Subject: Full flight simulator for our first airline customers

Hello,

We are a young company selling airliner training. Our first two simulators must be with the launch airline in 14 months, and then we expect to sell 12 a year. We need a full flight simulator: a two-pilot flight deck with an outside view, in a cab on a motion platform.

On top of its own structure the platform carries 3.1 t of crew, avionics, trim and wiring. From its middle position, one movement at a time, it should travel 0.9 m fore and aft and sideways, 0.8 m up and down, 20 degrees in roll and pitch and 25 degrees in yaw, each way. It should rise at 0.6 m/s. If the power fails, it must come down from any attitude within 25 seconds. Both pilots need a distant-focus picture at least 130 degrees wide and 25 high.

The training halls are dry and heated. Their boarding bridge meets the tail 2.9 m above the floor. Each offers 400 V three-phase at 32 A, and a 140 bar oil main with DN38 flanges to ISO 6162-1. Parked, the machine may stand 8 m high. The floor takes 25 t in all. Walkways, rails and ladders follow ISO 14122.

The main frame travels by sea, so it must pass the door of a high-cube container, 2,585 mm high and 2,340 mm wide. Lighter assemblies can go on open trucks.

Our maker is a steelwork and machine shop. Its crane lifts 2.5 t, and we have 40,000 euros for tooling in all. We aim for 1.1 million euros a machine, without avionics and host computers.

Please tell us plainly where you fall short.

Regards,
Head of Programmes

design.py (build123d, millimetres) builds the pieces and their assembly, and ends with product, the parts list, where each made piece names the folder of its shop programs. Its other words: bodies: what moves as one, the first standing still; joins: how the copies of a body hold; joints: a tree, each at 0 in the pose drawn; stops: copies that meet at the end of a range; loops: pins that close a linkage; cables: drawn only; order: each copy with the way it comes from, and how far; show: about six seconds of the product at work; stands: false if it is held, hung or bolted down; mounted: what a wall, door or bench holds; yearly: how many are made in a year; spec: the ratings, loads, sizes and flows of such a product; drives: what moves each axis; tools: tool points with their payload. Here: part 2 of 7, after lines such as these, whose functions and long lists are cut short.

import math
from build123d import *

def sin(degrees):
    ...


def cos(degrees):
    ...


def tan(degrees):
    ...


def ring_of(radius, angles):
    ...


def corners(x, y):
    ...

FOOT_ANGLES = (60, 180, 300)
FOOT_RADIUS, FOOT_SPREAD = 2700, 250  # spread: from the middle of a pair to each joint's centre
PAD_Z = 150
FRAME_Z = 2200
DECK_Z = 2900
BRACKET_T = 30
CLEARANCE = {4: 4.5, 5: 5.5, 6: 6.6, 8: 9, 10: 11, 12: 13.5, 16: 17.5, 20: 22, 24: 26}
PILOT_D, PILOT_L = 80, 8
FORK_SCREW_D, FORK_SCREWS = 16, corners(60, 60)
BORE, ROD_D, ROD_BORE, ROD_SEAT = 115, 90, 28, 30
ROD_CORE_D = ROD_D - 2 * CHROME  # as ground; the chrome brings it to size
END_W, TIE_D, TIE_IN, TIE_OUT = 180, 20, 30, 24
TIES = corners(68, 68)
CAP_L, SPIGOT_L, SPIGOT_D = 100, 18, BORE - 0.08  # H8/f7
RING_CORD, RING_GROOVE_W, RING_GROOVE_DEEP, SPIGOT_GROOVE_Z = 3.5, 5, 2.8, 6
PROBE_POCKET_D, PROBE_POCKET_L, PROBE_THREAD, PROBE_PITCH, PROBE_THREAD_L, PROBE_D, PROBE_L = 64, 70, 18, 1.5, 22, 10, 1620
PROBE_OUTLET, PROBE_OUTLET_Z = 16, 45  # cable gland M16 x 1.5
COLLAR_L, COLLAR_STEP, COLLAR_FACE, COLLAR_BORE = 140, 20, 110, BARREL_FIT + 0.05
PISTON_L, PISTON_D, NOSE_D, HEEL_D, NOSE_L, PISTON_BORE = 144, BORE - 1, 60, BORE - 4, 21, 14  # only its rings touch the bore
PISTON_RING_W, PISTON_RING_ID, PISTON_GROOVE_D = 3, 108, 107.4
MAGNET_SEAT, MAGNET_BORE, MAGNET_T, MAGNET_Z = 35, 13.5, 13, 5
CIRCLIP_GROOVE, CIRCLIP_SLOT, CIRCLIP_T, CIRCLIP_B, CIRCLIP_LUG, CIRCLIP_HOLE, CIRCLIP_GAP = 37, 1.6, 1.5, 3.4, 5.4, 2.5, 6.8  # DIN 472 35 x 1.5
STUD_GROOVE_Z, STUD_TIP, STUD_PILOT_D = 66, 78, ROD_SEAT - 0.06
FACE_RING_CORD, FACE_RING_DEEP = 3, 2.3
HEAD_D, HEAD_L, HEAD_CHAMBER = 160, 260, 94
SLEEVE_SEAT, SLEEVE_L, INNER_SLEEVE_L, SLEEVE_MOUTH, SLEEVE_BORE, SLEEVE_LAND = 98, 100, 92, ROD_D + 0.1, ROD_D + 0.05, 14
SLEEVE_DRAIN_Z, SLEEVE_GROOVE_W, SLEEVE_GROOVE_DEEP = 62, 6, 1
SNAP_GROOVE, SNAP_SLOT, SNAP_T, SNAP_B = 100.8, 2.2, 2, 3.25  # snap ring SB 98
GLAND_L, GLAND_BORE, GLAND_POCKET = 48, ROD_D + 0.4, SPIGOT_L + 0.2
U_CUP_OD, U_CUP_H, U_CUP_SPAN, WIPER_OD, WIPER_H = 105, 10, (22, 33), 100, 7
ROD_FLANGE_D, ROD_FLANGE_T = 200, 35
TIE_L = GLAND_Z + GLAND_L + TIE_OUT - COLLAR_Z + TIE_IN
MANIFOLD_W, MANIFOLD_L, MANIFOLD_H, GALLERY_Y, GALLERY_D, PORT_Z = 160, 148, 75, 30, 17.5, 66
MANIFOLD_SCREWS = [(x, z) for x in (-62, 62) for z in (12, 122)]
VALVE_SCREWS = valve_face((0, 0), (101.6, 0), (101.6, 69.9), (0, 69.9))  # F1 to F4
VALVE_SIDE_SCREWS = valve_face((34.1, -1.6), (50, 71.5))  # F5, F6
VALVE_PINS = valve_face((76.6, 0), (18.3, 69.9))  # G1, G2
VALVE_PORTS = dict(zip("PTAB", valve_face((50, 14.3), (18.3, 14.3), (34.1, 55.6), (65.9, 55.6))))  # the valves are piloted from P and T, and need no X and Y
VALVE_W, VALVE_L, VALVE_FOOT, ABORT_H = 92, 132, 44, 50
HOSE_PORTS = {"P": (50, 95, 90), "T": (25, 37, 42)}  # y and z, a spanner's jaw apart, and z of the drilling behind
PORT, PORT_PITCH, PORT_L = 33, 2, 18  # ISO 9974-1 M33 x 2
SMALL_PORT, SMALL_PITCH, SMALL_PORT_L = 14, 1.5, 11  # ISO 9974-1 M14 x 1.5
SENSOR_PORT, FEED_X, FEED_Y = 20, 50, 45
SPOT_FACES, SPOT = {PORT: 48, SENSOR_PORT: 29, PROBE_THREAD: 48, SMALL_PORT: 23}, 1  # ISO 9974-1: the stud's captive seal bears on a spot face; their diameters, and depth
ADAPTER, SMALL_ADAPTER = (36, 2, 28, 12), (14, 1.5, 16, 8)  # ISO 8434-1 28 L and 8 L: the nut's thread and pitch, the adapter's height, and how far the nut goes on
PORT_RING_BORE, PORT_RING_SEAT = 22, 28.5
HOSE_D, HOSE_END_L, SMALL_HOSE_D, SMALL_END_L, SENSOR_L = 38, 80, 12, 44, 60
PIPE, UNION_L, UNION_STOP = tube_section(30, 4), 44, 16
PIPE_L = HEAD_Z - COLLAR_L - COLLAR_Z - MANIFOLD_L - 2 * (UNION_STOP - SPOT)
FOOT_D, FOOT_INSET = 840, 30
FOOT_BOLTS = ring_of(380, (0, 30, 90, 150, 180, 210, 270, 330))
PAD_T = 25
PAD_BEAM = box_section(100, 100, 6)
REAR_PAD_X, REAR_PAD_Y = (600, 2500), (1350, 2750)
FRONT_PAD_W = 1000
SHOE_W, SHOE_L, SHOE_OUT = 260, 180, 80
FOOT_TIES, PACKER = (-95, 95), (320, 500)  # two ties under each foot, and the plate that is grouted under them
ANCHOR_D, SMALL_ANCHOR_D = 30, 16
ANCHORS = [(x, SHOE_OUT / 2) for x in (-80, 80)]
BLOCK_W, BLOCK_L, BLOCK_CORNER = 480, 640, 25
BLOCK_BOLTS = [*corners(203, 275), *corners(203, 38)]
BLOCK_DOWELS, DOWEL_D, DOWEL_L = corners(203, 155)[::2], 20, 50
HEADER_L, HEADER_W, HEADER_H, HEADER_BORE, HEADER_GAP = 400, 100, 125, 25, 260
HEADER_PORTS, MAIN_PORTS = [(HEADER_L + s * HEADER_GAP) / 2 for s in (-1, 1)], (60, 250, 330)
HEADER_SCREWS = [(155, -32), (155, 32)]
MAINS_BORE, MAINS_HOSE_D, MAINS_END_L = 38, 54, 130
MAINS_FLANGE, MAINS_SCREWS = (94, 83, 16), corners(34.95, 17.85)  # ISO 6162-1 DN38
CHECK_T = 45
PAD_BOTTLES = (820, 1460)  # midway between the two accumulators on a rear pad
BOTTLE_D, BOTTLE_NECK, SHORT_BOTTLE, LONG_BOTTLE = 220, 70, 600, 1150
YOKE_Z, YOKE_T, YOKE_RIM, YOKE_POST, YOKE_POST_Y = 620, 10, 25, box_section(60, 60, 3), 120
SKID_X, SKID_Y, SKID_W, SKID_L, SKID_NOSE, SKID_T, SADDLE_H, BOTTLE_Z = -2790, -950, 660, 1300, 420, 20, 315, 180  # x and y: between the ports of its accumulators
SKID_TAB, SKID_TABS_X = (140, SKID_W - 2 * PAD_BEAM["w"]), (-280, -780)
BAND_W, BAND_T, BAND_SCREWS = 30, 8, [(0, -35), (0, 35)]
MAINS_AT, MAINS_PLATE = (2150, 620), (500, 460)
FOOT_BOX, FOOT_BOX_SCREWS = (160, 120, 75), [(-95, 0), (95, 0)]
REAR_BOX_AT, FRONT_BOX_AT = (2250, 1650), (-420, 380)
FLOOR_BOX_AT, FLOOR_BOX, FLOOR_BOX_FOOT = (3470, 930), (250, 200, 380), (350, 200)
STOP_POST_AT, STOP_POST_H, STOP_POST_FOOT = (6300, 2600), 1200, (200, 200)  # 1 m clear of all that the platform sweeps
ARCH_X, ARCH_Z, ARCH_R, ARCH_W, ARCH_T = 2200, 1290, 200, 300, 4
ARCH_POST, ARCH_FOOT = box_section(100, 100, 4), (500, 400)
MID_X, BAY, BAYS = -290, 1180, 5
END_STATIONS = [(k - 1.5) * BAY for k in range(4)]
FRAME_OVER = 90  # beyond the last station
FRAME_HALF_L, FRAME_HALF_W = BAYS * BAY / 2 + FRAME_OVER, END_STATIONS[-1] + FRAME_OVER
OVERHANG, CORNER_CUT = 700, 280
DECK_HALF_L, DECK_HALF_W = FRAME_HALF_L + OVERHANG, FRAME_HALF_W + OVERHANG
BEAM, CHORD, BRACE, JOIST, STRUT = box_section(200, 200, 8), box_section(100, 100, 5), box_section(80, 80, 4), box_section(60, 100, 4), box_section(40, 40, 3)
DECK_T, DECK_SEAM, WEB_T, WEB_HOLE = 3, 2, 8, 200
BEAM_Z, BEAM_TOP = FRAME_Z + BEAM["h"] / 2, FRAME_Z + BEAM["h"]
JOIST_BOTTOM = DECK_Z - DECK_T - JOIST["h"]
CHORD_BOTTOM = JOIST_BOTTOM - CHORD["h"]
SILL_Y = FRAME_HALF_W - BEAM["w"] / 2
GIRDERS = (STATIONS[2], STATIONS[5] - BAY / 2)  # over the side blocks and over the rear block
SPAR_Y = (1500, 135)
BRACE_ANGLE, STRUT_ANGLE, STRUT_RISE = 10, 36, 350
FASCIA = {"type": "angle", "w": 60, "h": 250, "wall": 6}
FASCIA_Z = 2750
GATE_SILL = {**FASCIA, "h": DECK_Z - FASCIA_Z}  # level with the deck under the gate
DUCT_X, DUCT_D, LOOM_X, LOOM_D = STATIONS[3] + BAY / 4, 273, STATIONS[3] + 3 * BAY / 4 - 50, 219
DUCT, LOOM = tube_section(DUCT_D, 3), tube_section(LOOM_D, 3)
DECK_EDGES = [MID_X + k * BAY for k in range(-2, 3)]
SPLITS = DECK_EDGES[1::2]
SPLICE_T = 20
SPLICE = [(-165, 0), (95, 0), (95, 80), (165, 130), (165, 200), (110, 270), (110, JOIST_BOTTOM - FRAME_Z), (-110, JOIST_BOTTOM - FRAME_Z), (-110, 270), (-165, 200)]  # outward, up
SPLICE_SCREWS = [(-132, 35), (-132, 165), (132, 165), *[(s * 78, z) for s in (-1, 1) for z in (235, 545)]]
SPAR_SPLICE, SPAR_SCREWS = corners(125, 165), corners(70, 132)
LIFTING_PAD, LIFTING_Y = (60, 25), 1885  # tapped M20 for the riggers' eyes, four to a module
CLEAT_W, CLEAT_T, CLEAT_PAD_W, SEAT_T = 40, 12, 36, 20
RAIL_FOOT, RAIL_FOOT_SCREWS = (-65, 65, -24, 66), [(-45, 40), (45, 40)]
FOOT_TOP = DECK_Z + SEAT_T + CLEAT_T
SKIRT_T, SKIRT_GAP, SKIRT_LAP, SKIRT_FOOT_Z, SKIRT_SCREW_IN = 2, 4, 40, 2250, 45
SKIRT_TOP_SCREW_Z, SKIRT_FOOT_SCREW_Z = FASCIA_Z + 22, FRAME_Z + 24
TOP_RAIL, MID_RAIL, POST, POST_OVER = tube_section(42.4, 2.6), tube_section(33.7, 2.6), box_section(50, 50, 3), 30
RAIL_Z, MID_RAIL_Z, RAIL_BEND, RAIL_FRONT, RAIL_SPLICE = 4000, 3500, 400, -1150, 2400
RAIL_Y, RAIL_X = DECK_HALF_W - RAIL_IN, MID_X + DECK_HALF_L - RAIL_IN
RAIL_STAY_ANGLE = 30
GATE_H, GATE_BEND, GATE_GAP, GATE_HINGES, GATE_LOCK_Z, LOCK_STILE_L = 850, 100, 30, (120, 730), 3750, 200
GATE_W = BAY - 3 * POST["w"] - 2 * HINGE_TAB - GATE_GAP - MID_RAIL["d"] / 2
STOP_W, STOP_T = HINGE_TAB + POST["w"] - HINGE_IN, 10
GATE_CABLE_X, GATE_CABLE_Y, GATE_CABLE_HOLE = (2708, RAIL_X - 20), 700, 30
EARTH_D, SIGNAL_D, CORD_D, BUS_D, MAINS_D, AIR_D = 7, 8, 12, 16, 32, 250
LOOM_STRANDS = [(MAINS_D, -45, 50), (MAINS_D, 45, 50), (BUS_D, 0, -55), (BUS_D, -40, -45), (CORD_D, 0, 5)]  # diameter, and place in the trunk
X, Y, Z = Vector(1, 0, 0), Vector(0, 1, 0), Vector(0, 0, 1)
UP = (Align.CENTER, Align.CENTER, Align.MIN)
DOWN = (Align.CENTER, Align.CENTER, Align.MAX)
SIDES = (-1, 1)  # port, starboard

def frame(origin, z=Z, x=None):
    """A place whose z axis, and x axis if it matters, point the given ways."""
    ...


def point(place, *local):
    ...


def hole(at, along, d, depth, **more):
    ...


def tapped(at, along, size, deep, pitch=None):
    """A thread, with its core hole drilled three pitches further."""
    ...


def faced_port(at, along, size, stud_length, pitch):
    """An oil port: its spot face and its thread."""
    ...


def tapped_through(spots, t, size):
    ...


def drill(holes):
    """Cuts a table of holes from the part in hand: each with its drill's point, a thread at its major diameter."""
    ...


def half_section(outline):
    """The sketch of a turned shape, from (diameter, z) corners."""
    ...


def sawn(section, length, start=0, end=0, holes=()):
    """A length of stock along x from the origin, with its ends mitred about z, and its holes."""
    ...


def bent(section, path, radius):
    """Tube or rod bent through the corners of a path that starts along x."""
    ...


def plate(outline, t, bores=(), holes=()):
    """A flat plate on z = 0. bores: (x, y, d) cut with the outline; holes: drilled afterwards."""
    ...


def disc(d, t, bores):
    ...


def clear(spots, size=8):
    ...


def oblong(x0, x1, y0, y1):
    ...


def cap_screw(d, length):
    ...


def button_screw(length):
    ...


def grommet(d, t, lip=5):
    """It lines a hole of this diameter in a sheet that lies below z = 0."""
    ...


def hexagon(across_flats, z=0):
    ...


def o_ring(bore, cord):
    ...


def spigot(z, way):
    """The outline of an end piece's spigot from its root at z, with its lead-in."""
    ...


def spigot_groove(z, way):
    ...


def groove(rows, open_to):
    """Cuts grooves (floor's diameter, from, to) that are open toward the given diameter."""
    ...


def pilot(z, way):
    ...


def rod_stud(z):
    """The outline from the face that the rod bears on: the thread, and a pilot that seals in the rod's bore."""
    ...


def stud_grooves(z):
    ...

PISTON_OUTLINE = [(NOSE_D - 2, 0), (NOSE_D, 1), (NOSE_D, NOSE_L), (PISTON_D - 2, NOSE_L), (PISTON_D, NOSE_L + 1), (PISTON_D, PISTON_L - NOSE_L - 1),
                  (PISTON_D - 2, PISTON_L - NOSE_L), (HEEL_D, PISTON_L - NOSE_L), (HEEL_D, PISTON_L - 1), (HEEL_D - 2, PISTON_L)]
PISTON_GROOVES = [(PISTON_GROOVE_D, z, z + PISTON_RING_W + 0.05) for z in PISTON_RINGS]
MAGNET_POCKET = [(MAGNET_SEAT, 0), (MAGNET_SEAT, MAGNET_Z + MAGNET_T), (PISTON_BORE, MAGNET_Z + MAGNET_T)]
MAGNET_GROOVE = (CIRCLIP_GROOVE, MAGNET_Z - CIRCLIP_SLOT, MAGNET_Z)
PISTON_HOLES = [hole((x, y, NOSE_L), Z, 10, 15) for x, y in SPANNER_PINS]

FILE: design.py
def make_piston():
    """Its nose is narrow, so that oil can lift it off the cap when it is parked. The holes round the nose take a pin spanner."""
    with BuildPart() as piston:
        revolve(half_section([*MAGNET_POCKET[::-1], *PISTON_OUTLINE, *rod_stud(PISTON_L), (PISTON_BORE, PISTON_L + STUD_TIP)]), Axis.Z)
        groove(PISTON_GROOVES + stud_grooves(PISTON_L), BORE)
        groove([MAGNET_GROOVE], PISTON_BORE)
        drill(PISTON_HOLES)
    return piston.part


def make_piston_seal_ring():
    with BuildPart() as ring:
        revolve(half_section(oblong(PISTON_RING_ID, BORE - 0.02, 0, PISTON_RING_W)), Axis.Z, 359.4)
    return ring.part


def make_probe_magnet():
    with BuildPart() as magnet:
        revolve(half_section(oblong(MAGNET_BORE, MAGNET_SEAT - 0.1, 0, MAGNET_T)), Axis.Z)
    return magnet.part


def make_magnet_clip():
    outer = CIRCLIP_GROOVE / 2
    reach, across = outer - CIRCLIP_LUG + CIRCLIP_HOLE, CIRCLIP_GAP / 2 + CIRCLIP_HOLE
    turn = math.asin(across / reach)
    with BuildPart() as ring:
        with BuildSketch() as flat:
            Circle(outer + CIRCLIP_B)
            with Locations((0, -0.2 * CIRCLIP_B)):
                Circle(outer - 0.8 * CIRCLIP_B, mode=Mode.SUBTRACT)
            with Locations(Rot(0, 0, math.degrees(turn)) * Pos(-CIRCLIP_GAP / 4, -outer)):
                Rectangle(2 * CIRCLIP_HOLE + CIRCLIP_GAP / 2, 2 * CIRCLIP_LUG)
            mirror(about=Plane.YZ)
            Circle(outer, mode=Mode.INTERSECT)
            Rectangle(CIRCLIP_GAP, 2 * outer, align=(Align.CENTER, Align.MAX), mode=Mode.SUBTRACT)
            fillet(flat.vertices(), 0.2 * CIRCLIP_B)
            with Locations(*[(s * across, -reach * math.cos(turn)) for s in SIDES]):
                Circle(CIRCLIP_HOLE / 2, mode=Mode.SUBTRACT)
        extrude(amount=CIRCLIP_T)
    return ring.part


def make_sleeve_clip():
    with BuildPart() as clip:
        revolve(half_section(oblong(SNAP_GROOVE - 2 * SNAP_B, SNAP_GROOVE, 0, SNAP_T)), Axis.Z, 340)
    return clip.part


def make_probe_gland():
    with BuildPart() as gland:
        revolve(half_section([(0, -8), (PROBE_OUTLET, -8), (PROBE_OUTLET, 0), (15.2, 0), (15.2, 5.5), (21.2, 5.5), (21.2, 19), (15.2, 25), (0, 25)]), Axis.Z)
        extrude(hexagon(19), 3.5)
        Hole(SIGNAL_D / 2)
    return gland.part


def make_position_probe():
    """The head stands on z = 0, the thread and the sensing rod point to -z."""
    with BuildPart() as probe:
        revolve(half_section([(0, -PROBE_L), (PROBE_D, -PROBE_L), (PROBE_D, -PROBE_THREAD_L), (PROBE_THREAD, -PROBE_THREAD_L), (PROBE_THREAD, 0), (36, 0), (36, 60), (0, 60)]), Axis.Z)
        extrude(hexagon(41), 10)
    return probe.part


ROD_FLANGE_OUTLINE = [(ROD_FLANGE_D - 4, 0), (ROD_FLANGE_D, 2), (ROD_FLANGE_D, ROD_FLANGE_T - 2), (ROD_FLANGE_D - 4, ROD_FLANGE_T)]
ROD_FLANGE_HOLES = [*[tapped((x, y, 0), Z, FORK_SCREW_D, ROD_FLANGE_T + 4) for x, y in FORK_SCREWS],
                    *[hole((s * ROD_FLANGE_D / 2, 0, ROD_FLANGE_T / 2), X * -s, 12, 14) for s in SIDES]]  # for a hook spanner


def make_rod_flange():
    with BuildPart() as flange:
        revolve(half_section([(0, -PILOT_L), *pilot(0, -1)[::-1], *ROD_FLANGE_OUTLINE, *rod_stud(ROD_FLANGE_T), (0, ROD_FLANGE_T + STUD_TIP)]), Axis.Z)
        groove(stud_grooves(ROD_FLANGE_T), BORE)
        drill(ROD_FLANGE_HOLES)
    return flange.part


def sleeve_seat(z, way):
    return [(SLEEVE_SEAT + 2, z), (SLEEVE_SEAT, z + way), (SLEEVE_SEAT, z + way * SLEEVE_L), (HEAD_CHAMBER, z + way * SLEEVE_L)]


HEAD_PORTS = {"feed": (HEAD_L / 2, (0, 1, 0)), "drain": (HEAD_L + SPIGOT_L - SLEEVE_L + SLEEVE_DRAIN_Z + SLEEVE_GROOVE_W / 2, (0, 1, 0))}
HEAD_BODY = [(HEAD_D - 2, 0), (HEAD_D, 1), (HEAD_D, HEAD_L - 1), (HEAD_D - 2, HEAD_L)]
HEAD_FLAT = HEAD_D / 2 - 3
INNER_SLEEVE_Z = SLEEVE_L - INNER_SLEEVE_L - SPIGOT_L
SLEEVE_CLIP_GROOVE = (SNAP_GROOVE, INNER_SLEEVE_Z - SNAP_SLOT, INNER_SLEEVE_Z)
HEAD_HOLES = [h for z, way in HEAD_PORTS.values() for at in [(0, HEAD_FLAT, z)] for h in (hole(at, -Y, 6, HEAD_FLAT - ROD_D / 2), *faced_port(at, -Y, SMALL_PORT, SMALL_PORT_L, SMALL_PITCH))]


def make_bearing_head():
    """Oil is fed between its two sleeves and carries the rod on its way out through them."""
    with BuildPart() as head:
        revolve(half_section([*spigot(0, -1)[::-1], *HEAD_BODY, *spigot(HEAD_L, 1), *sleeve_seat(HEAD_L + SPIGOT_L, -1), *sleeve_seat(-SPIGOT_L, 1)[::-1]]), Axis.Z)
        groove([spigot_groove(0, -1), spigot_groove(HEAD_L, 1)], BORE)
        groove([SLEEVE_CLIP_GROOVE], ROD_D)
        split(bisect_by=Plane((0, HEAD_FLAT, 0), z_dir=Y), keep=Keep.BOTTOM)
        drill(HEAD_HOLES)
    return head.part


SLEEVE_D = SLEEVE_SEAT - 0.05
SLEEVE_DRAIN_END = SLEEVE_DRAIN_Z + SLEEVE_GROOVE_W
SLEEVE_GROOVE, SLEEVE_DRAIN = [(d, SLEEVE_DRAIN_Z, SLEEVE_DRAIN_END) for d in (ROD_D + 2 * SLEEVE_GROOVE_DEEP, SLEEVE_SEAT - 2 * SLEEVE_GROOVE_DEEP)]
SLEEVE_HOLES = [hole((x * SLEEVE_D / 2, y * SLEEVE_D / 2, SLEEVE_DRAIN_Z + SLEEVE_GROOVE_W / 2), (-x, -y, 0), 3, 6) for x, y in ring_of(1, (0, 90, 180, 270))]


def sleeve_outside(length):
    return [(SLEEVE_D - 1, 0), (SLEEVE_D, 0.5), (SLEEVE_D, length)]


def sleeve_bore(end):
    """The gap narrows along the oil's way, so the pressure rises on the side that the rod comes near, and centres it."""
    return [(SLEEVE_MOUTH, 0), (SLEEVE_BORE, end - SLEEVE_LAND), (SLEEVE_BORE, end)]


def make_inner_sleeve():
    with BuildPart() as sleeve:
        revolve(half_section(sleeve_outside(INNER_SLEEVE_L) + sleeve_bore(INNER_SLEEVE_L)[::-1]), Axis.Z)
    return sleeve.part


def make_outer_sleeve():
    """Its groove gathers the oil for the drain, so the rod seal sees no pressure."""
    with BuildPart() as sleeve:
        revolve(half_section([*sleeve_outside(SLEEVE_L), (GLAND_BORE, SLEEVE_L), (GLAND_BORE, SLEEVE_DRAIN_Z), *sleeve_bore(SLEEVE_DRAIN_Z)[::-1]]), Axis.Z)
        groove([SLEEVE_GROOVE], ROD_D)
        groove([SLEEVE_DRAIN], HEAD_D)
        drill(SLEEVE_HOLES)
    return sleeve.part


GLAND_SEATS = [(BORE + 2, 0), (BORE, 2), (BORE, GLAND_POCKET), (GLAND_BORE, GLAND_POCKET)]
U_CUP_GROOVE = (U_CUP_OD, *U_CUP_SPAN)
WIPER_SEAT = [(WIPER_OD + 1, GLAND_L), (WIPER_OD, GLAND_L - 0.5), (WIPER_OD, GLAND_L - WIPER_H), (GLAND_BORE, GLAND_L - WIPER_H)]
GLAND_HOLES = [hole((x, y, GLAND_L), -Z, CLEARANCE[TIE_D], GLAND_L + 5) for x, y in TIES]


def make_gland_plate():
    """The floor of its pocket keeps the outer sleeve in the head."""
    with BuildPart() as gland:
        Box(END_W, END_W, GLAND_L, align=UP)
        revolve(half_section([(0, 0), *GLAND_SEATS, *WIPER_SEAT[::-1], (0, GLAND_L)]), Axis.Z, mode=Mode.SUBTRACT)
        groove([U_CUP_GROOVE], ROD_D)
        drill(GLAND_HOLES)
    return gland.part


def make_rod_seal():
    with BuildPart() as seal:
        revolve(half_section([(ROD_D + 1, 0), (U_CUP_OD - 1, 0), (U_CUP_OD, 8.2), (U_CUP_OD - 1.8, U_CUP_H), (U_CUP_OD - 4.5, U_CUP_H),
                              ((ROD_D + U_CUP_OD) / 2, 5.5), (ROD_D + 4.5, U_CUP_H), (ROD_D + 1.8, U_CUP_H), (ROD_CORE_D, 8.2)]), Axis.Z)
    return seal.part


def make_rod_wiper():
    with BuildPart() as wiper:
        revolve(half_section([(ROD_D + 3, 0), (WIPER_OD, 0), (WIPER_OD, WIPER_H), (ROD_D + 5, WIPER_H), (ROD_D + 2, WIPER_H + 3), (ROD_CORE_D, WIPER_H + 3), (ROD_D + 3, 4)]), Axis.Z)
    return wiper.part


def make_tie_rod():
    with BuildPart() as rod:
        Cylinder(TIE_D / 2, TIE_L, align=UP)
        chamfer(rod.edges().filter_by(GeomType.CIRCLE), 1)
    return rod.part


def port_block(length, holes):
    """A block on a collar's face, which is y = 0, with the seat of the O-ring round the collar's port."""
    with BuildPart() as block:
        Box(MANIFOLD_W, MANIFOLD_H, length, align=(Align.CENTER, Align.MIN, Align.MIN))
        with Locations(frame((0, 0, PORT_Z), Y)):
            Cylinder(PORT_RING_SEAT / 2, FACE_RING_DEEP, align=UP, mode=Mode.SUBTRACT)
        drill(holes)
    return block.part


def pipe_port(length, reach):
    at = (0, GALLERY_Y, length)
    return [hole(at, -Z, GALLERY_D, length - reach), *faced_port(at, -Z, PORT, PORT_L, PORT_PITCH)]


BLOCK_HOLES = [*[hole((x, MANIFOLD_H, z), -Y, CLEARANCE[10], MANIFOLD_H + 2) for x, z in MANIFOLD_SCREWS], hole((0, 0, PORT_Z), Y, GALLERY_D, GALLERY_Y + 3)]
PORT_BLOCK_HOLES = [*BLOCK_HOLES, *pipe_port(COLLAR_L, PORT_Z)]
FEED_AT = (FEED_X, FEED_Y, MANIFOLD_L)
MANIFOLD_HOLES = [
    *BLOCK_HOLES, *pipe_port(MANIFOLD_L, VALVE_PORTS["B"][1] + 2),
    *[tapped((x, MANIFOLD_H, z), -Y, size, 19) for spots, size in ((VALVE_SCREWS, 10), (VALVE_SIDE_SCREWS, 6)) for x, z in spots],
    *[hole((x, MANIFOLD_H, z), -Y, 4, 8) for x, z in VALVE_PINS],
    *[hole((x, MANIFOLD_H, z), -Y, GALLERY_D, MANIFOLD_H - HOSE_PORTS.get(port, [GALLERY_Y])[0] + 3) for port, (x, z) in VALVE_PORTS.items()],
    *[h for y, z, behind in HOSE_PORTS.values() for h in (hole((MANIFOLD_W / 2, y, behind), -X, 20, MANIFOLD_W / 2 - VALVE_PORTS["P"][0] - 2), *faced_port((MANIFOLD_W / 2, y, z), -X, PORT, PORT_L, PORT_PITCH))],
    *[h for port in "AB" for at in [(-MANIFOLD_W / 2, GALLERY_Y, VALVE_PORTS[port][1])] for h in (hole(at, X, GALLERY_D, MANIFOLD_W / 2 - 2), *faced_port(at, X, SENSOR_PORT, SMALL_PORT_L, SMALL_PITCH))],
    hole(FEED_AT, -Z, 6, MANIFOLD_L - HOSE_PORTS["P"][2]), *faced_port(FEED_AT, -Z, SMALL_PORT, SMALL_PORT_L, SMALL_PITCH)]


def make_manifold():
    """Port A feeds the collar under it, port B the pipe to the head end; the pressure sensors close the cross drillings."""
    return port_block(MANIFOLD_L, MANIFOLD_HOLES)


def make_port_block():
    return port_block(COLLAR_L, PORT_BLOCK_HOLES)


def make_transfer_pipe():
    return sawn(PIPE, PIPE_L)


VALVE_Z = (VALVE_SCREWS[0][1] + VALVE_SCREWS[1][1]) / 2
VALVE_PLUG = (0, 108, VALVE_Z + 75)
ABORT_PLUG = (-34, ABORT_H / 2, VALVE_Z + 110)


def valve_body(height):
    """The block of a valve whose face is y = 0, with its locating pins."""
    with BuildPart() as body:
        with Locations((0, 0, VALVE_Z)):
            Box(VALVE_W, height, VALVE_L, align=(Align.CENTER, Align.MIN, Align.CENTER))
        with Locations(*[frame((x, 0, z), -Y) for x, z in VALVE_PINS]):
            Cylinder(1.5, 4, align=UP)
        drill([hole((x, height, z), -Y, d, height) for x, z, d in clear(VALVE_SCREWS, 10) + clear(VALVE_SIDE_SCREWS, 6)])
    return body.part


def make_abort_valve():
    """It lies under the servo valve. Without current it shuts that valve off, puts the stored pressure on B, and lets A out to T at 53 L/min: pushed or pulled, the leg draws in at 85 mm/s."""
    with BuildPart() as valve:
        add(valve_body(ABORT_H))
        with Locations((0, ABORT_H / 2, VALVE_Z + VALVE_L / 2)):
            Cylinder(22, 70, align=UP)
        with Locations(frame(ABORT_PLUG, X)):
            Cylinder(12, 25, align=UP)
        drill([hole((x, ABORT_H, z), -Y, d, depth) for spots, d, depth in ((VALVE_PORTS.values(), GALLERY_D, ABORT_H), (VALVE_PINS, 4, 8)) for x, z in spots])
    return valve.part


def make_servo_valve():
    """Spool housing, end caps, and the pilot stage with its electronics and plug."""
    with BuildPart() as valve:
        add(valve_body(VALVE_FOOT))
        with Locations((0, 0, VALVE_Z)):
            Box(50, 128, 100, align=(Align.CENTER, Align.MIN, Align.CENTER))
        with Locations((0, 48, VALVE_Z)):
            Cylinder(24, 200)
        with Locations(VALVE_PLUG):
            Cylinder(14, 25, align=DOWN)
        drill([hole((x, 0, z), Y, GALLERY_D, 15) for x, z in VALVE_PORTS.values()])
    return valve.part


def fitting(size, deep, across_flats, d, length, bore):
    """A threaded stud below z = 0, a hexagon, and a round body."""
    with BuildPart() as body:
        Cylinder(size / 2, deep, align=DOWN)
        extrude(hexagon(across_flats), 0.4 * size)
        Cylinder(d / 2, length, align=UP)
        if bore:
            Cylinder(bore / 2, 2 * (length + deep), mode=Mode.SUBTRACT)
    return body.part


def make_hose_adapter():
    return fitting(PORT, PORT_L, 41, ADAPTER[0], ADAPTER[2], 22)


def make_small_hose_adapter():
    return fitting(SMALL_PORT, SMALL_PORT_L, 19, SMALL_ADAPTER[0], SMALL_ADAPTER[2], 6)


def swivel_end(adapter, across_flats, d, length, bore):
    """A crimped ferrule and its loose nut, which is tightened while the hose stands still. z = 0 is the spot face under its adapter."""
    size, _, height, engaged = adapter
    with BuildPart() as end:
        extrude(hexagon(across_flats, height - engaged), 1.75 * engaged)
        with Locations((0, 0, height)):
            Cylinder(d / 2, length + SPOT - height, align=UP)
            Cylinder(size / 2, engaged, align=DOWN, mode=Mode.SUBTRACT)
        Cylinder(bore / 2, length + SPOT, align=UP, mode=Mode.SUBTRACT)
    return end.part


def make_hose_end():
    return swivel_end(ADAPTER, 41, 40, HOSE_END_L, 22)


def make_small_hose_end():
    return swivel_end(SMALL_ADAPTER, 17, 16, SMALL_END_L, 6)


def make_pressure_sensor():
    return fitting(SENSOR_PORT, SMALL_PORT_L, 24, 22, SENSOR_L, 0)


def make_pipe_union():
    with BuildPart() as union:
        add(fitting(PORT, PORT_L, 41, 38, UNION_L, 22))
        extrude(hexagon(46, UNION_L), -22)
        with Locations((0, 0, UNION_STOP)):
            Cylinder(PIPE["d"] / 2, UNION_L, align=UP, mode=Mode.SUBTRACT)
    return union.part


def make_spigot_ring():
    return o_ring(109, RING_CORD)


def make_barrel_ring():
    return o_ring(145, RING_CORD)


def make_rod_end_ring():
    return o_ring(24, RING_CORD)


def make_port_ring():
    return o_ring(PORT_RING_BORE, FACE_RING_CORD)


def make_tie_nut():
    with BuildPart() as nut:
        extrude(hexagon(30), 18)
        Hole(TIE_D / 2)
    return nut.part


def make_pin_screw():
    return cap_screw(12, 40)


def make_fork_screw():
    return cap_screw(16, 55)


def make_manifold_screw():
    return cap_screw(10, 90)


def make_valve_screw():
    return cap_screw(10, 110)


def make_valve_side_screw():
    return cap_screw(6, 110)


def make_foot_plate():
    with BuildPart() as foot:
        Cylinder(FOOT_D / 2, BRACKET_T, align=UP)
        drill(FOOT_HOLES)
    return foot.part


FOOT_HOLES = [hole((x, y, BRACKET_T), -Z, CLEARANCE[24], BRACKET_T + 5) for x, y in FOOT_BOLTS]
FOOT_PLACES = [Rot(0, 0, a) * Pos(FOOT_RADIUS - FOOT_INSET, 0, PAD_Z) for a in FOOT_ANGLES]
PAD_HEADER = Pos(PAD_BOTTLES[0] - HEADER_L / 2, PAD_BOTTLES[1], PAD_Z)


def plan(place, spots):
    return [(p.X, p.Y) for p in (point(place, *spot) for spot in spots)]


REAR_PAD_HOLES = [*tapped_through(plan(FOOT_PLACES[0], FOOT_BOLTS), PAD_T, 24),
                  *tapped_through(plan(PAD_HEADER, HEADER_SCREWS), PAD_T, 12),
                  *tapped_through(plan(Pos(*REAR_BOX_AT), FOOT_BOX_SCREWS), PAD_T, 8)]
FRONT_PAD_HOLES = [*tapped_through(FOOT_BOLTS, PAD_T, 24), *tapped_through(plan(Pos(*FRONT_BOX_AT) * Rot(0, 0, 90), FOOT_BOX_SCREWS), PAD_T, 8)]
REAR_PAD_BEAM_L = REAR_PAD_X[1] - REAR_PAD_X[0]
REAR_PAD_TIE_L = REAR_PAD_Y[1] - REAR_PAD_Y[0] - 2 * PAD_BEAM["w"]

def make_rear_pad_plate():
    return plate(oblong(*REAR_PAD_X, *REAR_PAD_Y), PAD_T, holes=REAR_PAD_HOLES)


def make_front_pad_plate():
    return plate(corners(FRONT_PAD_W / 2, FRONT_PAD_W / 2), PAD_T, holes=FRONT_PAD_HOLES)


def make_rear_pad_beam():
    return sawn(PAD_BEAM, REAR_PAD_BEAM_L)


def make_rear_pad_tie():
    return sawn(PAD_BEAM, REAR_PAD_TIE_L)


def make_front_pad_beam():
    return sawn(PAD_BEAM, FRONT_PAD_W)


def make_front_pad_tie():
    return sawn(PAD_BEAM, FRONT_PAD_W - 2 * PAD_BEAM["w"])


def make_pad_shoe():
    return plate(oblong(-SHOE_W / 2, SHOE_W / 2, SHOE_OUT - SHOE_L, SHOE_OUT), PAD_T, [(x, y, ANCHOR_D + 3) for x, y in ANCHORS])


def make_pad_packer():
    return plate(corners(PACKER[0] / 2, PACKER[1] / 2), PAD_T)


def anchor(d, across_flats, grip):
    with BuildPart() as stud:
        Cylinder(d / 2, grip + 1.2 * d, align=UP)
        extrude(hexagon(across_flats, grip), 0.85 * d)
    return stud.part


def make_floor_anchor():
    return anchor(ANCHOR_D, 46, PAD_T)


def make_small_anchor():
    return anchor(SMALL_ANCHOR_D, 24, SKID_T)


def hex_bolt(length):
    with BuildPart() as bolt:
        Cylinder(12, length, align=DOWN)
        extrude(hexagon(36), 15)
    return bolt.part


def make_bracket_bolt():
    return hex_bolt(55)


def make_foot_bolt():
    return hex_bolt(50)


def block_plate(holes):
    with BuildPart() as block:
        with BuildSketch():
            RectangleRounded(BLOCK_W, BLOCK_L, BLOCK_CORNER)
        extrude(amount=BRACKET_T)
        drill(holes)
    return block.part


def dowel_holes(d):
    return [hole((x, y, BRACKET_T), -Z, DOWEL_D - 0.5, BRACKET_T + 5, ream=d) for x, y in BLOCK_DOWELS]


BLOCK_PLATE_HOLES = [*[hole((x, y, BRACKET_T), -Z, CLEARANCE[24], BRACKET_T + 5) for x, y in BLOCK_BOLTS], *dowel_holes(DOWEL_D - 0.03)]
FRAME_PAD_HOLES = [*[tapped((x, y, 0), Z, 24, BRACKET_T + 6) for x, y in BLOCK_BOLTS], *dowel_holes(DOWEL_D + 0.03)]


def make_block_plate():
    return block_plate(BLOCK_PLATE_HOLES)


def make_frame_pad():
    return block_plate(FRAME_PAD_HOLES)


def make_block_dowel():
    """Its nose leads the upper block under the frame's pad, so that the bolts find their threads."""
    with BuildPart() as dowel:
        revolve(half_section([(0, 0), (DOWEL_D - 2, 0), (DOWEL_D, 3.5), (DOWEL_D, DOWEL_L - 3.5), (DOWEL_D - 2, DOWEL_L), (0, DOWEL_L)]), Axis.Z)
    return dowel.part


def oil_port(at, way, depth):
    """An ISO 9974-1 port in a header, whose top and ends are ground flat for the studs' seals."""
    return [hole(at, way, HEADER_BORE, depth), tapped(at, way, PORT, PORT_L + 2, PORT_PITCH)]


def header_top_holes(ports):
    return [*[h for x in ports for h in oil_port((x, 0, HEADER_H), -Z, HEADER_H / 2)], *[hole((x, y, HEADER_H), -Z, CLEARANCE[12], HEADER_H + 2) for x, y in HEADER_SCREWS]]


HEADER_HOLES = [*[h for x, way in ((0, X), (HEADER_L, -X)) for h in oil_port((x, 0, HEADER_H / 2), way, HEADER_L / 2 + 5)], *header_top_holes(HEADER_PORTS)]
MAIN_HEADER_HOLES = [hole((0, 0, HEADER_H / 2), X, MAINS_BORE, MAIN_PORTS[-1] + 15), *[tapped((0, y, HEADER_H / 2 + z), X, 12, 22) for z, y in MAINS_SCREWS], *header_top_holes(MAIN_PORTS)]


def header_block(holes):
    with BuildPart() as block:
        Box(HEADER_L, HEADER_W, HEADER_H, align=(Align.MIN, Align.CENTER, Align.MIN))
        drill(holes)
    return block.part


def make_oil_header():
    return header_block(HEADER_HOLES)


def make_main_header():
    return header_block(MAIN_HEADER_HOLES)


def make_header_screw():
    return cap_screw(12, 140)


def make_mains_hose_end():
    with BuildPart() as end:
        Box(*MAINS_FLANGE, align=UP)
        Cylinder(MAINS_HOSE_D / 2 + 2, MAINS_END_L, align=UP)
        Hole(MAINS_BORE / 2)
        with Locations(*MAINS_SCREWS):
            Hole(CLEARANCE[12] / 2, MAINS_FLANGE[2])
    return end.part


def make_mains_screw():
    return cap_screw(12, 35)


def make_mains_check_valve():
    """It keeps the accumulators' oil from running back to a pump that has stopped."""
    return plate(corners(MAINS_FLANGE[0] / 2, MAINS_FLANGE[1] / 2), CHECK_T, [(0, 0, MAINS_BORE), *clear(MAINS_SCREWS, 12)])


def make_check_valve_screw():
    return cap_screw(12, 80)


def bottle(length):
    """A bladder accumulator: oil port, neck, shell with round ends, and the gas valve's cap."""
    with BuildPart() as shell:
        with BuildSketch(Plane.XZ):
            with Locations((0, (BOTTLE_NECK + length) / 2 - 20)):
                SlotOverall(length - BOTTLE_NECK - 20, BOTTLE_D, rotation=90)
            split(bisect_by=Plane.YZ)
        revolve(axis=Axis.Z)
        revolve(half_section([(0, -PORT_L), (PORT, -PORT_L), (PORT, 0), (44, 0), (44, 4), (64, 4), (64, BOTTLE_NECK + 20), (40, BOTTLE_NECK + 20), (40, length), (0, length)]), Axis.Z)
    return shell.part


def make_short_accumulator():
    return bottle(SHORT_BOTTLE)


def make_long_accumulator():
    return bottle(LONG_BOTTLE)


def make_yoke_post():
    return sawn(YOKE_POST, YOKE_Z - PAD_Z)


def make_bottle_yoke():
    """Takes a knock off the ports of two upright accumulators; they screw in and out through it."""
    reach = BOTTLE_D / 2 + YOKE_RIM
    outline = oblong(-HEADER_GAP / 2 - reach, HEADER_GAP / 2 + reach, -reach, YOKE_POST_Y + YOKE_POST["w"] / 2)
    return plate(outline, YOKE_T, [(s * HEADER_GAP / 2, 0, BOTTLE_D + 2) for s in SIDES])


DRAIN_TEE, DUMP_L = 40, 110


def branch():
    """A DN6 hose end with its nut, as part of a fitting."""
    with BuildPart() as end:
        Cylinder(8, SMALL_END_L, align=UP)
        extrude(hexagon(17, 22), 12)
    return end.part


def make_drain_tee():
    with BuildPart() as tee:
        add(fitting(PORT, PORT_L, 41, 30, DRAIN_TEE + 12, 0))
        with Locations(*[frame((0, 0, DRAIN_TEE), way, Z) for way in (X, Y, -Y)]):
            add(branch())
    return tee.part


def make_dump_valve():
    """Shut without current, so that a power cut keeps the oil for parking; once the legs are in, it empties the accumulators. Its coil lies on the axis, its gauge at the side."""
    with BuildPart() as valve:
        add(fitting(PORT, PORT_L, 41, 36, DUMP_L, 0))
        with Locations((0, 0, DRAIN_TEE)):
            Box(42, 42, 44)
        with Locations(frame((0, 0, DRAIN_TEE), X, Z)):
            add(branch())
        with Locations(frame((0, 0, DRAIN_TEE), Y)):
            Cylinder(20, 45, align=UP)
    return valve.part


SKID_HOLES = tapped_through(plan(Pos(-HEADER_L / 2, BOTTLE_Z), HEADER_SCREWS), SKID_T, 12)
MAINS_HOLES = tapped_through([(x, y + s * HEADER_GAP / 2) for x, y in HEADER_SCREWS for s in SIDES], SKID_T, 12)
BAND_PLACES = [Pos(0, s * HEADER_GAP / 2, SKID_T) * Rot(0, 0, 90) for s in SIDES]
SKID_TAB_HOLES = tapped_through([spot for band in BAND_PLACES for spot in plan(band, BAND_SCREWS)], SKID_T, 8)


def make_skid_rail():
    return sawn(PAD_BEAM, SKID_L)


def make_skid_plate():
    """It stands across the rails, and the accumulators' header lies against it."""
    return plate(oblong(-SKID_W / 2, SKID_W / 2, PAD_BEAM["h"], BOTTLE_Z + HEADER_W / 2), SKID_T, holes=SKID_HOLES)


def make_bottle_clamp():
    """A rubber-lined band on a foot. The bolt through its ears draws it tight once the accumulator is screwed home."""
    height, r = BOTTLE_Z - SKID_T, BOTTLE_D / 2
    with BuildPart() as clamp:
        add(unit((110, BAND_W + 10, height - r + 15), BAND_SCREWS))
        with Locations(frame((0, 0, height + r + 2 * BAND_T), X, Y)):
            Box(BAND_W, 4 * BAND_T, 30)
            Cylinder(4, 56)
        with Locations(frame((0, 0, height), Y)):
            Cylinder(r + BAND_T, BAND_W)
            Cylinder(r, 2 * BAND_W, mode=Mode.SUBTRACT)
    return clamp.part


def make_bottle_saddle():
    return plate(oblong(-SKID_W / 2, SKID_W / 2, 0, SADDLE_H), SKID_T, [(s * HEADER_GAP / 2, BOTTLE_Z, BOTTLE_D + 2) for s in SIDES])


def anchor_spots(size, centre=0):
    return [(centre + x, y) for x, y in corners(size[0] / 2 - 25, size[1] / 2 - 25)[::2]]


def floor_plate(size, centre=0, holes=()):
    """A plate with holes for floor anchors at two corners."""
    return plate([(centre + x, y) for x, y in corners(size[0] / 2, size[1] / 2)], SKID_T, [(x, y, SMALL_ANCHOR_D + 2) for x, y in anchor_spots(size, centre)], holes)


def make_skid_tab():
    return floor_plate(SKID_TAB, holes=SKID_TAB_HOLES)


def make_mains_plate():
    return floor_plate(MAINS_PLATE, HEADER_L / 2, MAINS_HOLES)


def make_arch_foot():
    return floor_plate(ARCH_FOOT)


ARCH_POST_L = ARCH_Z - SKID_T - 6


def make_arch_post():
    return sawn(ARCH_POST, ARCH_POST_L)


def make_arch_seat():
    return plate(corners(ARCH_R, ARCH_W / 2 + 10), 6)


def rolled(radius, t, angle, width):
    """Rolled sheet about z, from the x axis on; the radius is inside."""
    with BuildPart() as sheet:
        revolve(half_section(oblong(2 * radius, 2 * (radius + t), 0, width)), Axis.Z, angle)
    return sheet.part


def make_arch_saddle():
    """The cable bundle lies over it, and hangs from it in a loop."""
    return rolled(ARCH_R - ARCH_T, ARCH_T, 180, ARCH_W)


def unit(size, screws, t=4, d=CLEARANCE[8]):
    """A bought box on a mounting flange."""
    with BuildPart() as case:
        Box(*size, align=UP)
        fillet(case.edges().filter_by(Axis.Z), min(size) / 12)
        Box(2 * max(x for x, _ in screws) + 24, max(size[1] / 2, 2 * max(y for _, y in screws) + 24), t, align=UP)
        with Locations(*screws):
            Hole(d / 2, t)
    return case.part


def make_foot_terminal_box():
    return unit(FOOT_BOX, FOOT_BOX_SCREWS)


def make_unit_screw():
    return cap_screw(8, 14)


def make_short_unit_screw():
    return cap_screw(8, 12)


def make_floor_terminal_box():
    with BuildPart() as box:
        Box(*FLOOR_BOX, align=UP)
        fillet(box.edges().filter_by(Axis.Z), 10)
        add(floor_plate(FLOOR_BOX_FOOT))
    return box.part


def make_stop_post():
    return sawn(POST, STOP_POST_H)


def make_stop_post_foot():
    return floor_plate(STOP_POST_FOOT)


def skirt_screws(half):
    """Places of the skirt screws along a side, from its middle: on the fascia, and on the frame."""
    seams = [k * BAY - half for k in range(round(2 * half / BAY) + 1)]
    feet = [seam + s * SKIRT_SCREW_IN for seam in seams for s in SIDES]
    return [*feet, *[s * (half + WING_TOP - SKIRT_SCREW_IN) for s in SIDES]], feet


WING_TOP = FRAME_OVER + OVERHANG - CORNER_CUT
SIDE_TOPS, SIDE_FEET = skirt_screws(BAYS * BAY / 2)
END_TOPS, END_FEET = skirt_screws(END_STATIONS[-1])
SILL_L, END_BEAM_L = FRAME_HALF_L - BEAM["w"] / 2, 2 * SILL_Y


def beam_holes(places):
    return [tapped((x, -BEAM["w"] / 2, SKIRT_FOOT_SCREW_Z - BEAM_Z), Y, 6, BEAM["wall"] + 2) for x in places]


SPLICE_IN, SPLICE_OUT = BAY - SPLICE_T, BAY + SPLICE_T  # the backs of two splice plates, from the frame's middle
OUTER_SILL_L = SILL_L - SPLICE_OUT
LEFT_SILL_HOLES, RIGHT_SILL_HOLES = beam_holes(SILL_L + x for x in SIDE_FEET if x < -BAY), beam_holes(x - SPLICE_OUT for x in SIDE_FEET if x > BAY)
MIDDLE_SILL_HOLES = beam_holes(SPLICE_IN + x for x in SIDE_FEET if abs(x) < BAY)
END_BEAM_HOLES = beam_holes(END_BEAM_L / 2 + x for x in END_FEET)


def make_left_sill():
    return sawn(BEAM, OUTER_SILL_L, 45, 0, LEFT_SILL_HOLES)


def make_right_sill():
    return sawn(BEAM, OUTER_SILL_L, 0, -45, RIGHT_SILL_HOLES)


def make_middle_sill():
    return sawn(BEAM, 2 * SPLICE_IN, holes=MIDDLE_SILL_HOLES)


SPLICE_HOLES, SPAR_SPLICE_HOLES = [tapped_through(spots, SPLICE_T, 20) for spots in (SPLICE_SCREWS, SPAR_SCREWS)]
LIFTING_HOLES = tapped_through([(0, 0)], LIFTING_PAD[1], 20)
CLEAT_PAD_HOLES, RAIL_PAD_HOLES = [tapped_through(spots, SEAT_T, 12) for spots in ([(0, 0)], RAIL_FOOT_SCREWS)]


def make_truss_splice():
    """Ends sill, brace and chord of one module."""
    return plate(SPLICE, SPLICE_T, clear(SPLICE_SCREWS, 20))


def make_tapped_truss_splice():
    return plate(SPLICE, SPLICE_T, holes=SPLICE_HOLES)


def make_spar_splice():
    return plate(SPAR_SPLICE, SPLICE_T, clear(SPAR_SCREWS, 20))


def make_tapped_spar_splice():
    return plate(SPAR_SPLICE, SPLICE_T, holes=SPAR_SPLICE_HOLES)


def make_splice_screw():
    return cap_screw(20, 40)


def make_lifting_pad():
    w, t = LIFTING_PAD
    return plate(corners(w / 2, w / 2), t, holes=LIFTING_HOLES)


def make_cleat():
    return plate(corners(CLEAT_W / 2, CLEAT_W / 2), CLEAT_T, clear([(0, 0)], 12))


def make_cleat_pad():
    return plate(corners(CLEAT_PAD_W / 2, CLEAT_PAD_W / 2), SEAT_T, holes=CLEAT_PAD_HOLES)


def make_rail_foot():
    return plate(oblong(*RAIL_FOOT), CLEAT_T, clear(RAIL_FOOT_SCREWS, 12))


def make_rail_pad():
    return plate(oblong(*RAIL_FOOT), SEAT_T, holes=RAIL_PAD_HOLES)


def make_cleat_screw():
    return cap_screw(12, 30)


def make_end_beam():
    return sawn(BEAM, END_BEAM_L, 45, -45, END_BEAM_HOLES)


GIRDER_L = 2 * SILL_Y - BEAM["w"]
SPAR_RUN = (GIRDERS[1] - GIRDERS[0] - BEAM["w"], SPAR_Y[1] - SPAR_Y[0])
SPAR_ANGLE = math.degrees(math.atan2(SPAR_RUN[1], SPAR_RUN[0]))
SPAR_SPANS = ((GIRDERS[0] + BEAM["w"] / 2, SPLITS[1] - SPLICE_T), (SPLITS[1] + SPLICE_T, GIRDERS[1] - BEAM["w"] / 2))
SPAR_L, REAR_SPAR_L = [(end - start) / cos(SPAR_ANGLE) for start, end in SPAR_SPANS]


def make_girder():
    return sawn(BEAM, GIRDER_L)


def make_spar():
    return sawn(BEAM, SPAR_L, SPAR_ANGLE, SPAR_ANGLE)


def make_rear_spar():
    return sawn(BEAM, REAR_SPAR_L, SPAR_ANGLE, SPAR_ANGLE)


def make_tail_tie():
    return sawn(BEAM, MID_X + FRAME_HALF_L - BEAM["w"] - GIRDERS[1] - BEAM["w"] / 2)


def make_girder_web():
    height, length = JOIST_BOTTOM - BEAM_TOP, GIRDER_L / 2
    return plate(oblong(0, length, 0, height), WEB_T, [(length * k / 8, height / 2, WEB_HOLE) for k in (1, 3, 5, 7)])


CHORD_L, END_CHORD_L = 2 * SPLICE_IN, (BAYS * BAY + CHORD["w"]) / 2 - SPLICE_OUT
HALF_BRACE_L = ((BAY - CHORD["w"]) / 2 - SPLICE_T) / cos(BRACE_ANGLE)


def make_top_chord():
    return sawn(CHORD, CHORD_L)


def make_end_chord():
    return sawn(CHORD, END_CHORD_L)


def make_truss_post():
    return sawn(CHORD, CHORD_BOTTOM - BEAM_TOP)


def make_end_post():
    return sawn(CHORD, JOIST_BOTTOM - BEAM_TOP)


def make_truss_brace():
    return sawn(BRACE, (BAY - CHORD["w"]) / cos(BRACE_ANGLE), BRACE_ANGLE, BRACE_ANGLE)


def make_half_brace():
    return sawn(BRACE, HALF_BRACE_L, BRACE_ANGLE, BRACE_ANGLE)


def make_outrigger_strut():
    return sawn(STRUT, STRUT_RISE / sin(STRUT_ANGLE), STRUT_ANGLE, STRUT_ANGLE - 90)


JOIST_L = 2 * (DECK_HALF_W - FASCIA["wall"])
OUTRIGGER_L = FRAME_OVER + OVERHANG - FASCIA["wall"] - JOIST["w"] / 2
TWIN_JOIST = (JOIST["w"] + DECK_SEAM) / 2  # from a split to the middle of each module's last joist
SHORT_BLOCK_L = BAY / 2 - JOIST["w"] - TWIN_JOIST


def make_joist():
    return sawn(JOIST, JOIST_L)


def make_outrigger():
    return sawn(JOIST, OUTRIGGER_L)


def make_deck_block():
    """Lies between two joists or outriggers, under a post or bracket."""
    return sawn(JOIST, BAY / 2 - JOIST["w"])


def make_short_deck_block():
    return sawn(JOIST, SHORT_BLOCK_L)


def fascia_holes(places):
    return [tapped((x, 0, SKIRT_TOP_SCREW_Z - FASCIA_Z), Y, 6, FASCIA["wall"] + 2) for x in places]


SIDE_FASCIA_L, END_FASCIA_L, CORNER_FASCIA_L = DECK_HALF_L - CORNER_CUT, 2 * (DECK_HALF_W - CORNER_CUT), CORNER_CUT / cos(45)
MIDDLE_FASCIA_L, OUTER_FASCIA_L = 2 * (BAY - DECK_SEAM), SIDE_FASCIA_L - BAY
MIDDLE_FASCIA_HOLES = fascia_holes(MIDDLE_FASCIA_L / 2 + x for x in SIDE_TOPS if abs(x) < BAY)
RIGHT_FASCIA_HOLES = fascia_holes(x - BAY for x in SIDE_TOPS if x > BAY)
LEFT_FASCIA_HOLES = fascia_holes(SIDE_FASCIA_L + x for x in SIDE_TOPS if x < -BAY)
END_FASCIA_HOLES = fascia_holes(END_FASCIA_L / 2 + x for x in END_TOPS)
GATE_SILL_L = BAY - POST["w"]
GATE_FASCIA_L = (END_FASCIA_L - GATE_SILL_L) / 2
GATE_SILL_HOLES = fascia_holes(GATE_SILL_L / 2 + x for x in END_TOPS if abs(x) < GATE_SILL_L / 2)
LEFT_GATE_FASCIA_HOLES = fascia_holes(END_FASCIA_L / 2 + x for x in END_TOPS if x < -GATE_SILL_L / 2)
RIGHT_GATE_FASCIA_HOLES = fascia_holes(x - GATE_SILL_L / 2 for x in END_TOPS if x > GATE_SILL_L / 2)
CORNER_TOPS = [s * (CORNER_FASCIA_L / 2 - 2 * SKIRT_SCREW_IN) for s in SIDES]
CORNER_FASCIA_HOLES = fascia_holes(CORNER_FASCIA_L / 2 + x for x in CORNER_TOPS)


def make_right_fascia():
    return sawn(FASCIA, OUTER_FASCIA_L, 0, -22.5, RIGHT_FASCIA_HOLES)


def make_left_fascia():
    return sawn(FASCIA, OUTER_FASCIA_L, 22.5, 0, LEFT_FASCIA_HOLES)


def make_middle_fascia():
    return sawn(FASCIA, MIDDLE_FASCIA_L, holes=MIDDLE_FASCIA_HOLES)


def make_end_fascia():
    return sawn(FASCIA, END_FASCIA_L, 22.5, -22.5, END_FASCIA_HOLES)


def make_left_gate_fascia():
    return sawn(FASCIA, GATE_FASCIA_L, 22.5, 0, LEFT_GATE_FASCIA_HOLES)


def make_right_gate_fascia():
    return sawn(FASCIA, GATE_FASCIA_L, 0, -22.5, RIGHT_GATE_FASCIA_HOLES)


def make_gate_sill():
    return sawn(GATE_SILL, GATE_SILL_L, holes=GATE_SILL_HOLES)


def make_corner_fascia():
    return sawn(FASCIA, CORNER_FASCIA_L, 22.5, -22.5, CORNER_FASCIA_HOLES)


DECK_PLATE = oblong(DECK_SEAM / 2, BAY - DECK_SEAM / 2, 0, JOIST_L / 2)


def make_deck_plate():
    return plate(DECK_PLATE, DECK_T)


def make_service_deck_plate():
    """With half of the opening for the cables."""
    return plate(DECK_PLATE, DECK_T, [(LOOM_X - DECK_EDGES[3], 0, LOOM_D - 2 * LOOM["wall"])])


def make_duct_deck_plate():
    """With half of the opening for the air."""
    return plate(DECK_PLATE, DECK_T, [(DUCT_X - DECK_EDGES[2], 0, DUCT_D - 2 * DUCT["wall"])])


def end_deck_plate(bores):
    length, half, cut = BAY / 2 + FRAME_OVER + OVERHANG - FASCIA["wall"], JOIST_L / 2, CORNER_CUT - 2
    return plate([(DECK_SEAM / 2, 0), (length, 0), (length, half - cut), (length - cut, half), (DECK_SEAM / 2, half)], DECK_T, bores)


def make_end_deck_plate():
    return end_deck_plate([])


def make_gate_deck_plate():
    """The gate's cable dives under the walkway here."""
    return end_deck_plate([(x - DECK_EDGES[-1], GATE_CABLE_Y, GATE_CABLE_HOLE) for x in GATE_CABLE_X])


def make_deck_grommet():
    return grommet(GATE_CABLE_HOLE, DECK_T)


SPIGOT_DROP = DECK_Z - DECK_T - FRAME_Z


def make_duct_spigot():
    return sawn(DUCT, SPIGOT_DROP)


def make_cable_trunk():
    return sawn(LOOM, SPIGOT_DROP)


def make_cable_transit():
    """Grips the strands in the trunk's mouth, and takes the weight of their loop."""
    return disc(LOOM_D - 2 * LOOM["wall"] + 0.04, 80, [(x, y, d) for d, x, y in LOOM_STRANDS])


def flange(plane, a, b, angle, reach, t, radius):
    """Folds a flange from the edge a to b of a flat, whose metal lies left of that edge; a positive angle folds up. Gives the flange's plane."""
    start, end, normal = plane.from_local_coords(a), plane.from_local_coords(b), plane.z_dir
    edge = (end - start).normalized()
    axis = Axis(start + normal * (t + radius if angle > 0 else -radius), -edge if angle > 0 else edge)
    revolve(Face(Wire.make_polygon([start, end, end + normal * t, start + normal * t])), axis, abs(angle))
    corner = Vertex(end).rotate(axis, abs(angle)).center()
    flat = Plane(corner, x_dir=-edge, z_dir=normal.rotate(Axis((0, 0, 0), axis.direction), abs(angle)))
    extrude(flat * Face(Wire.make_polygon(oblong(0, (end - start).length, 0, reach))), t, dir=flat.z_dir)
    return flat


SKIRT_DROP = FASCIA_Z - SKIRT_T - SKIRT_FOOT_Z  # the upper fold lies clear of the fascia's edge


def skirt(top, foot, run, top_screws, foot_screws):
    """A skirt panel below the fascia's lower edge, which is the x axis; its slope runs in toward +y. top, foot: its two edges, from x to x."""
    slope, slant = math.degrees(math.atan2(SKIRT_DROP, run)), math.hypot(SKIRT_DROP, run)
    fold, half = 90 - slope, tan((90 - slope) / 2) * SKIRT_T
    face = Plane((0, 0, -SKIRT_T), x_dir=X, z_dir=(0, -sin(slope), -cos(slope)))
    y0, y1 = -half, 2 * half - slant
    with BuildPart() as panel:
        with BuildSketch(face):
            Polygon((foot[0], y1), (foot[1], y1), (top[1], y0), (top[0], y0), align=None)
        extrude(amount=SKIRT_T, dir=face.z_dir)
        flange(face, (top[1], y0), (top[0], y0), -fold, SKIRT_LAP, SKIRT_T, SKIRT_T)
        if foot_screws:
            flange(face, (foot[0], y1), (foot[1], y1), fold, SKIRT_LAP, SKIRT_T, SKIRT_T)
        drill([*[hole((x, -SKIRT_T, SKIRT_TOP_SCREW_Z - FASCIA_Z), Y, 8, SKIRT_T) for x in top_screws],
               *[hole((x, run - SKIRT_T, SKIRT_FOOT_SCREW_Z - FASCIA_Z), Y, 8, SKIRT_T) for x in foot_screws]])
    return panel.part


PANEL_SCREWS, WING_SCREWS = (SKIRT_SCREW_IN, BAY - SKIRT_SCREW_IN), (SKIRT_SCREW_IN, WING_TOP - SKIRT_SCREW_IN)


def make_skirt_panel():
    edge = (SKIRT_GAP / 2, BAY - SKIRT_GAP / 2)
    return skirt(edge, edge, OVERHANG, PANEL_SCREWS, PANEL_SCREWS)


def make_right_skirt_wing():
    return skirt((SKIRT_GAP / 2, WING_TOP - SKIRT_GAP), (SKIRT_GAP / 2, FRAME_OVER - SKIRT_GAP / 2), OVERHANG, WING_SCREWS, WING_SCREWS[:1])


def make_left_skirt_wing():
    with BuildPart() as wing:
        add(mirror(make_right_skirt_wing(), Plane.YZ, mode=Mode.PRIVATE))
    return wing.part


def make_skirt_corner():
    half, run = CORNER_FASCIA_L / 2 - SKIRT_GAP, (2 * OVERHANG - CORNER_CUT) * cos(45)
    short = 0.96  # it ends short of the point where the wings meet
    with BuildPart() as corner:
        add(skirt((-half, half), (-1, 1), run, CORNER_TOPS, ()))
        slope = math.degrees(math.atan2(SKIRT_DROP, run))
        split(bisect_by=Plane(Vector(0, run, SKIRT_FOOT_Z - FASCIA_Z) * short, z_dir=(0, cos(slope), -sin(slope))), keep=Keep.BOTTOM)
    return corner.part


def make_button_screw():
    return button_screw(10)


def rail_holes(top, mid):
    return [hole((x, POST["w"] / 2, 0), -Y, d, POST["w"] + 2) for x, d in ((top, 42.5), (mid, 34))]


RAIL_POST_L, RAIL_POST_HOLES = RAIL_Z - FOOT_TOP + POST_OVER, rail_holes(RAIL_Z - FOOT_TOP, MID_RAIL_Z - FOOT_TOP)


def make_rail_post():
    return sawn(POST, RAIL_POST_L, holes=RAIL_POST_HOLES)


RAIL_CORNER = [(RAIL_SPLICE, RAIL_Y, 0), (RAIL_X, RAIL_Y, 0), (RAIL_X, BAY / 2 - POST["w"] / 2, 0)]


def make_side_top_rail():
    return sawn(TOP_RAIL, RAIL_SPLICE - RAIL_FRONT)


def make_side_mid_rail():
    return sawn(MID_RAIL, RAIL_SPLICE - RAIL_FRONT - 60)


def make_corner_top_rail():
    return bent(TOP_RAIL, RAIL_CORNER, RAIL_BEND)


def make_corner_mid_rail():
    return bent(MID_RAIL, RAIL_CORNER, RAIL_BEND)


STAY_RISE = RAIL_Z - FOOT_TOP
RAIL_STAY_L = STAY_RISE / cos(RAIL_STAY_ANGLE)
RAIL_STAY_HOLES = [hole((RAIL_STAY_L, 0, MID_RAIL["d"] / 2), -Z, 42.5, MID_RAIL["d"] + 2)]  # notched to the top rail


def make_rail_stay():
    return sawn(MID_RAIL, RAIL_STAY_L - 10, RAIL_STAY_ANGLE, 0, RAIL_STAY_HOLES)


GATE_BOW = [(0, 0, 0), (GATE_W, 0, 0), (GATE_W, GATE_H, 0), (0, GATE_H, 0)]


def make_gate_bow():
    return bent(MID_RAIL, GATE_BOW, GATE_BEND)


def make_gate_bar():
    return sawn(MID_RAIL, GATE_W - MID_RAIL["d"] / 2)


def make_gate_stile():
    return sawn(POST, GATE_H + POST["w"])


def make_lock_stile():
    return sawn(POST, LOCK_STILE_L)


def make_leaf_stop():
    return plate(oblong(0, STOP_W, 0, STOP_W), STOP_T)
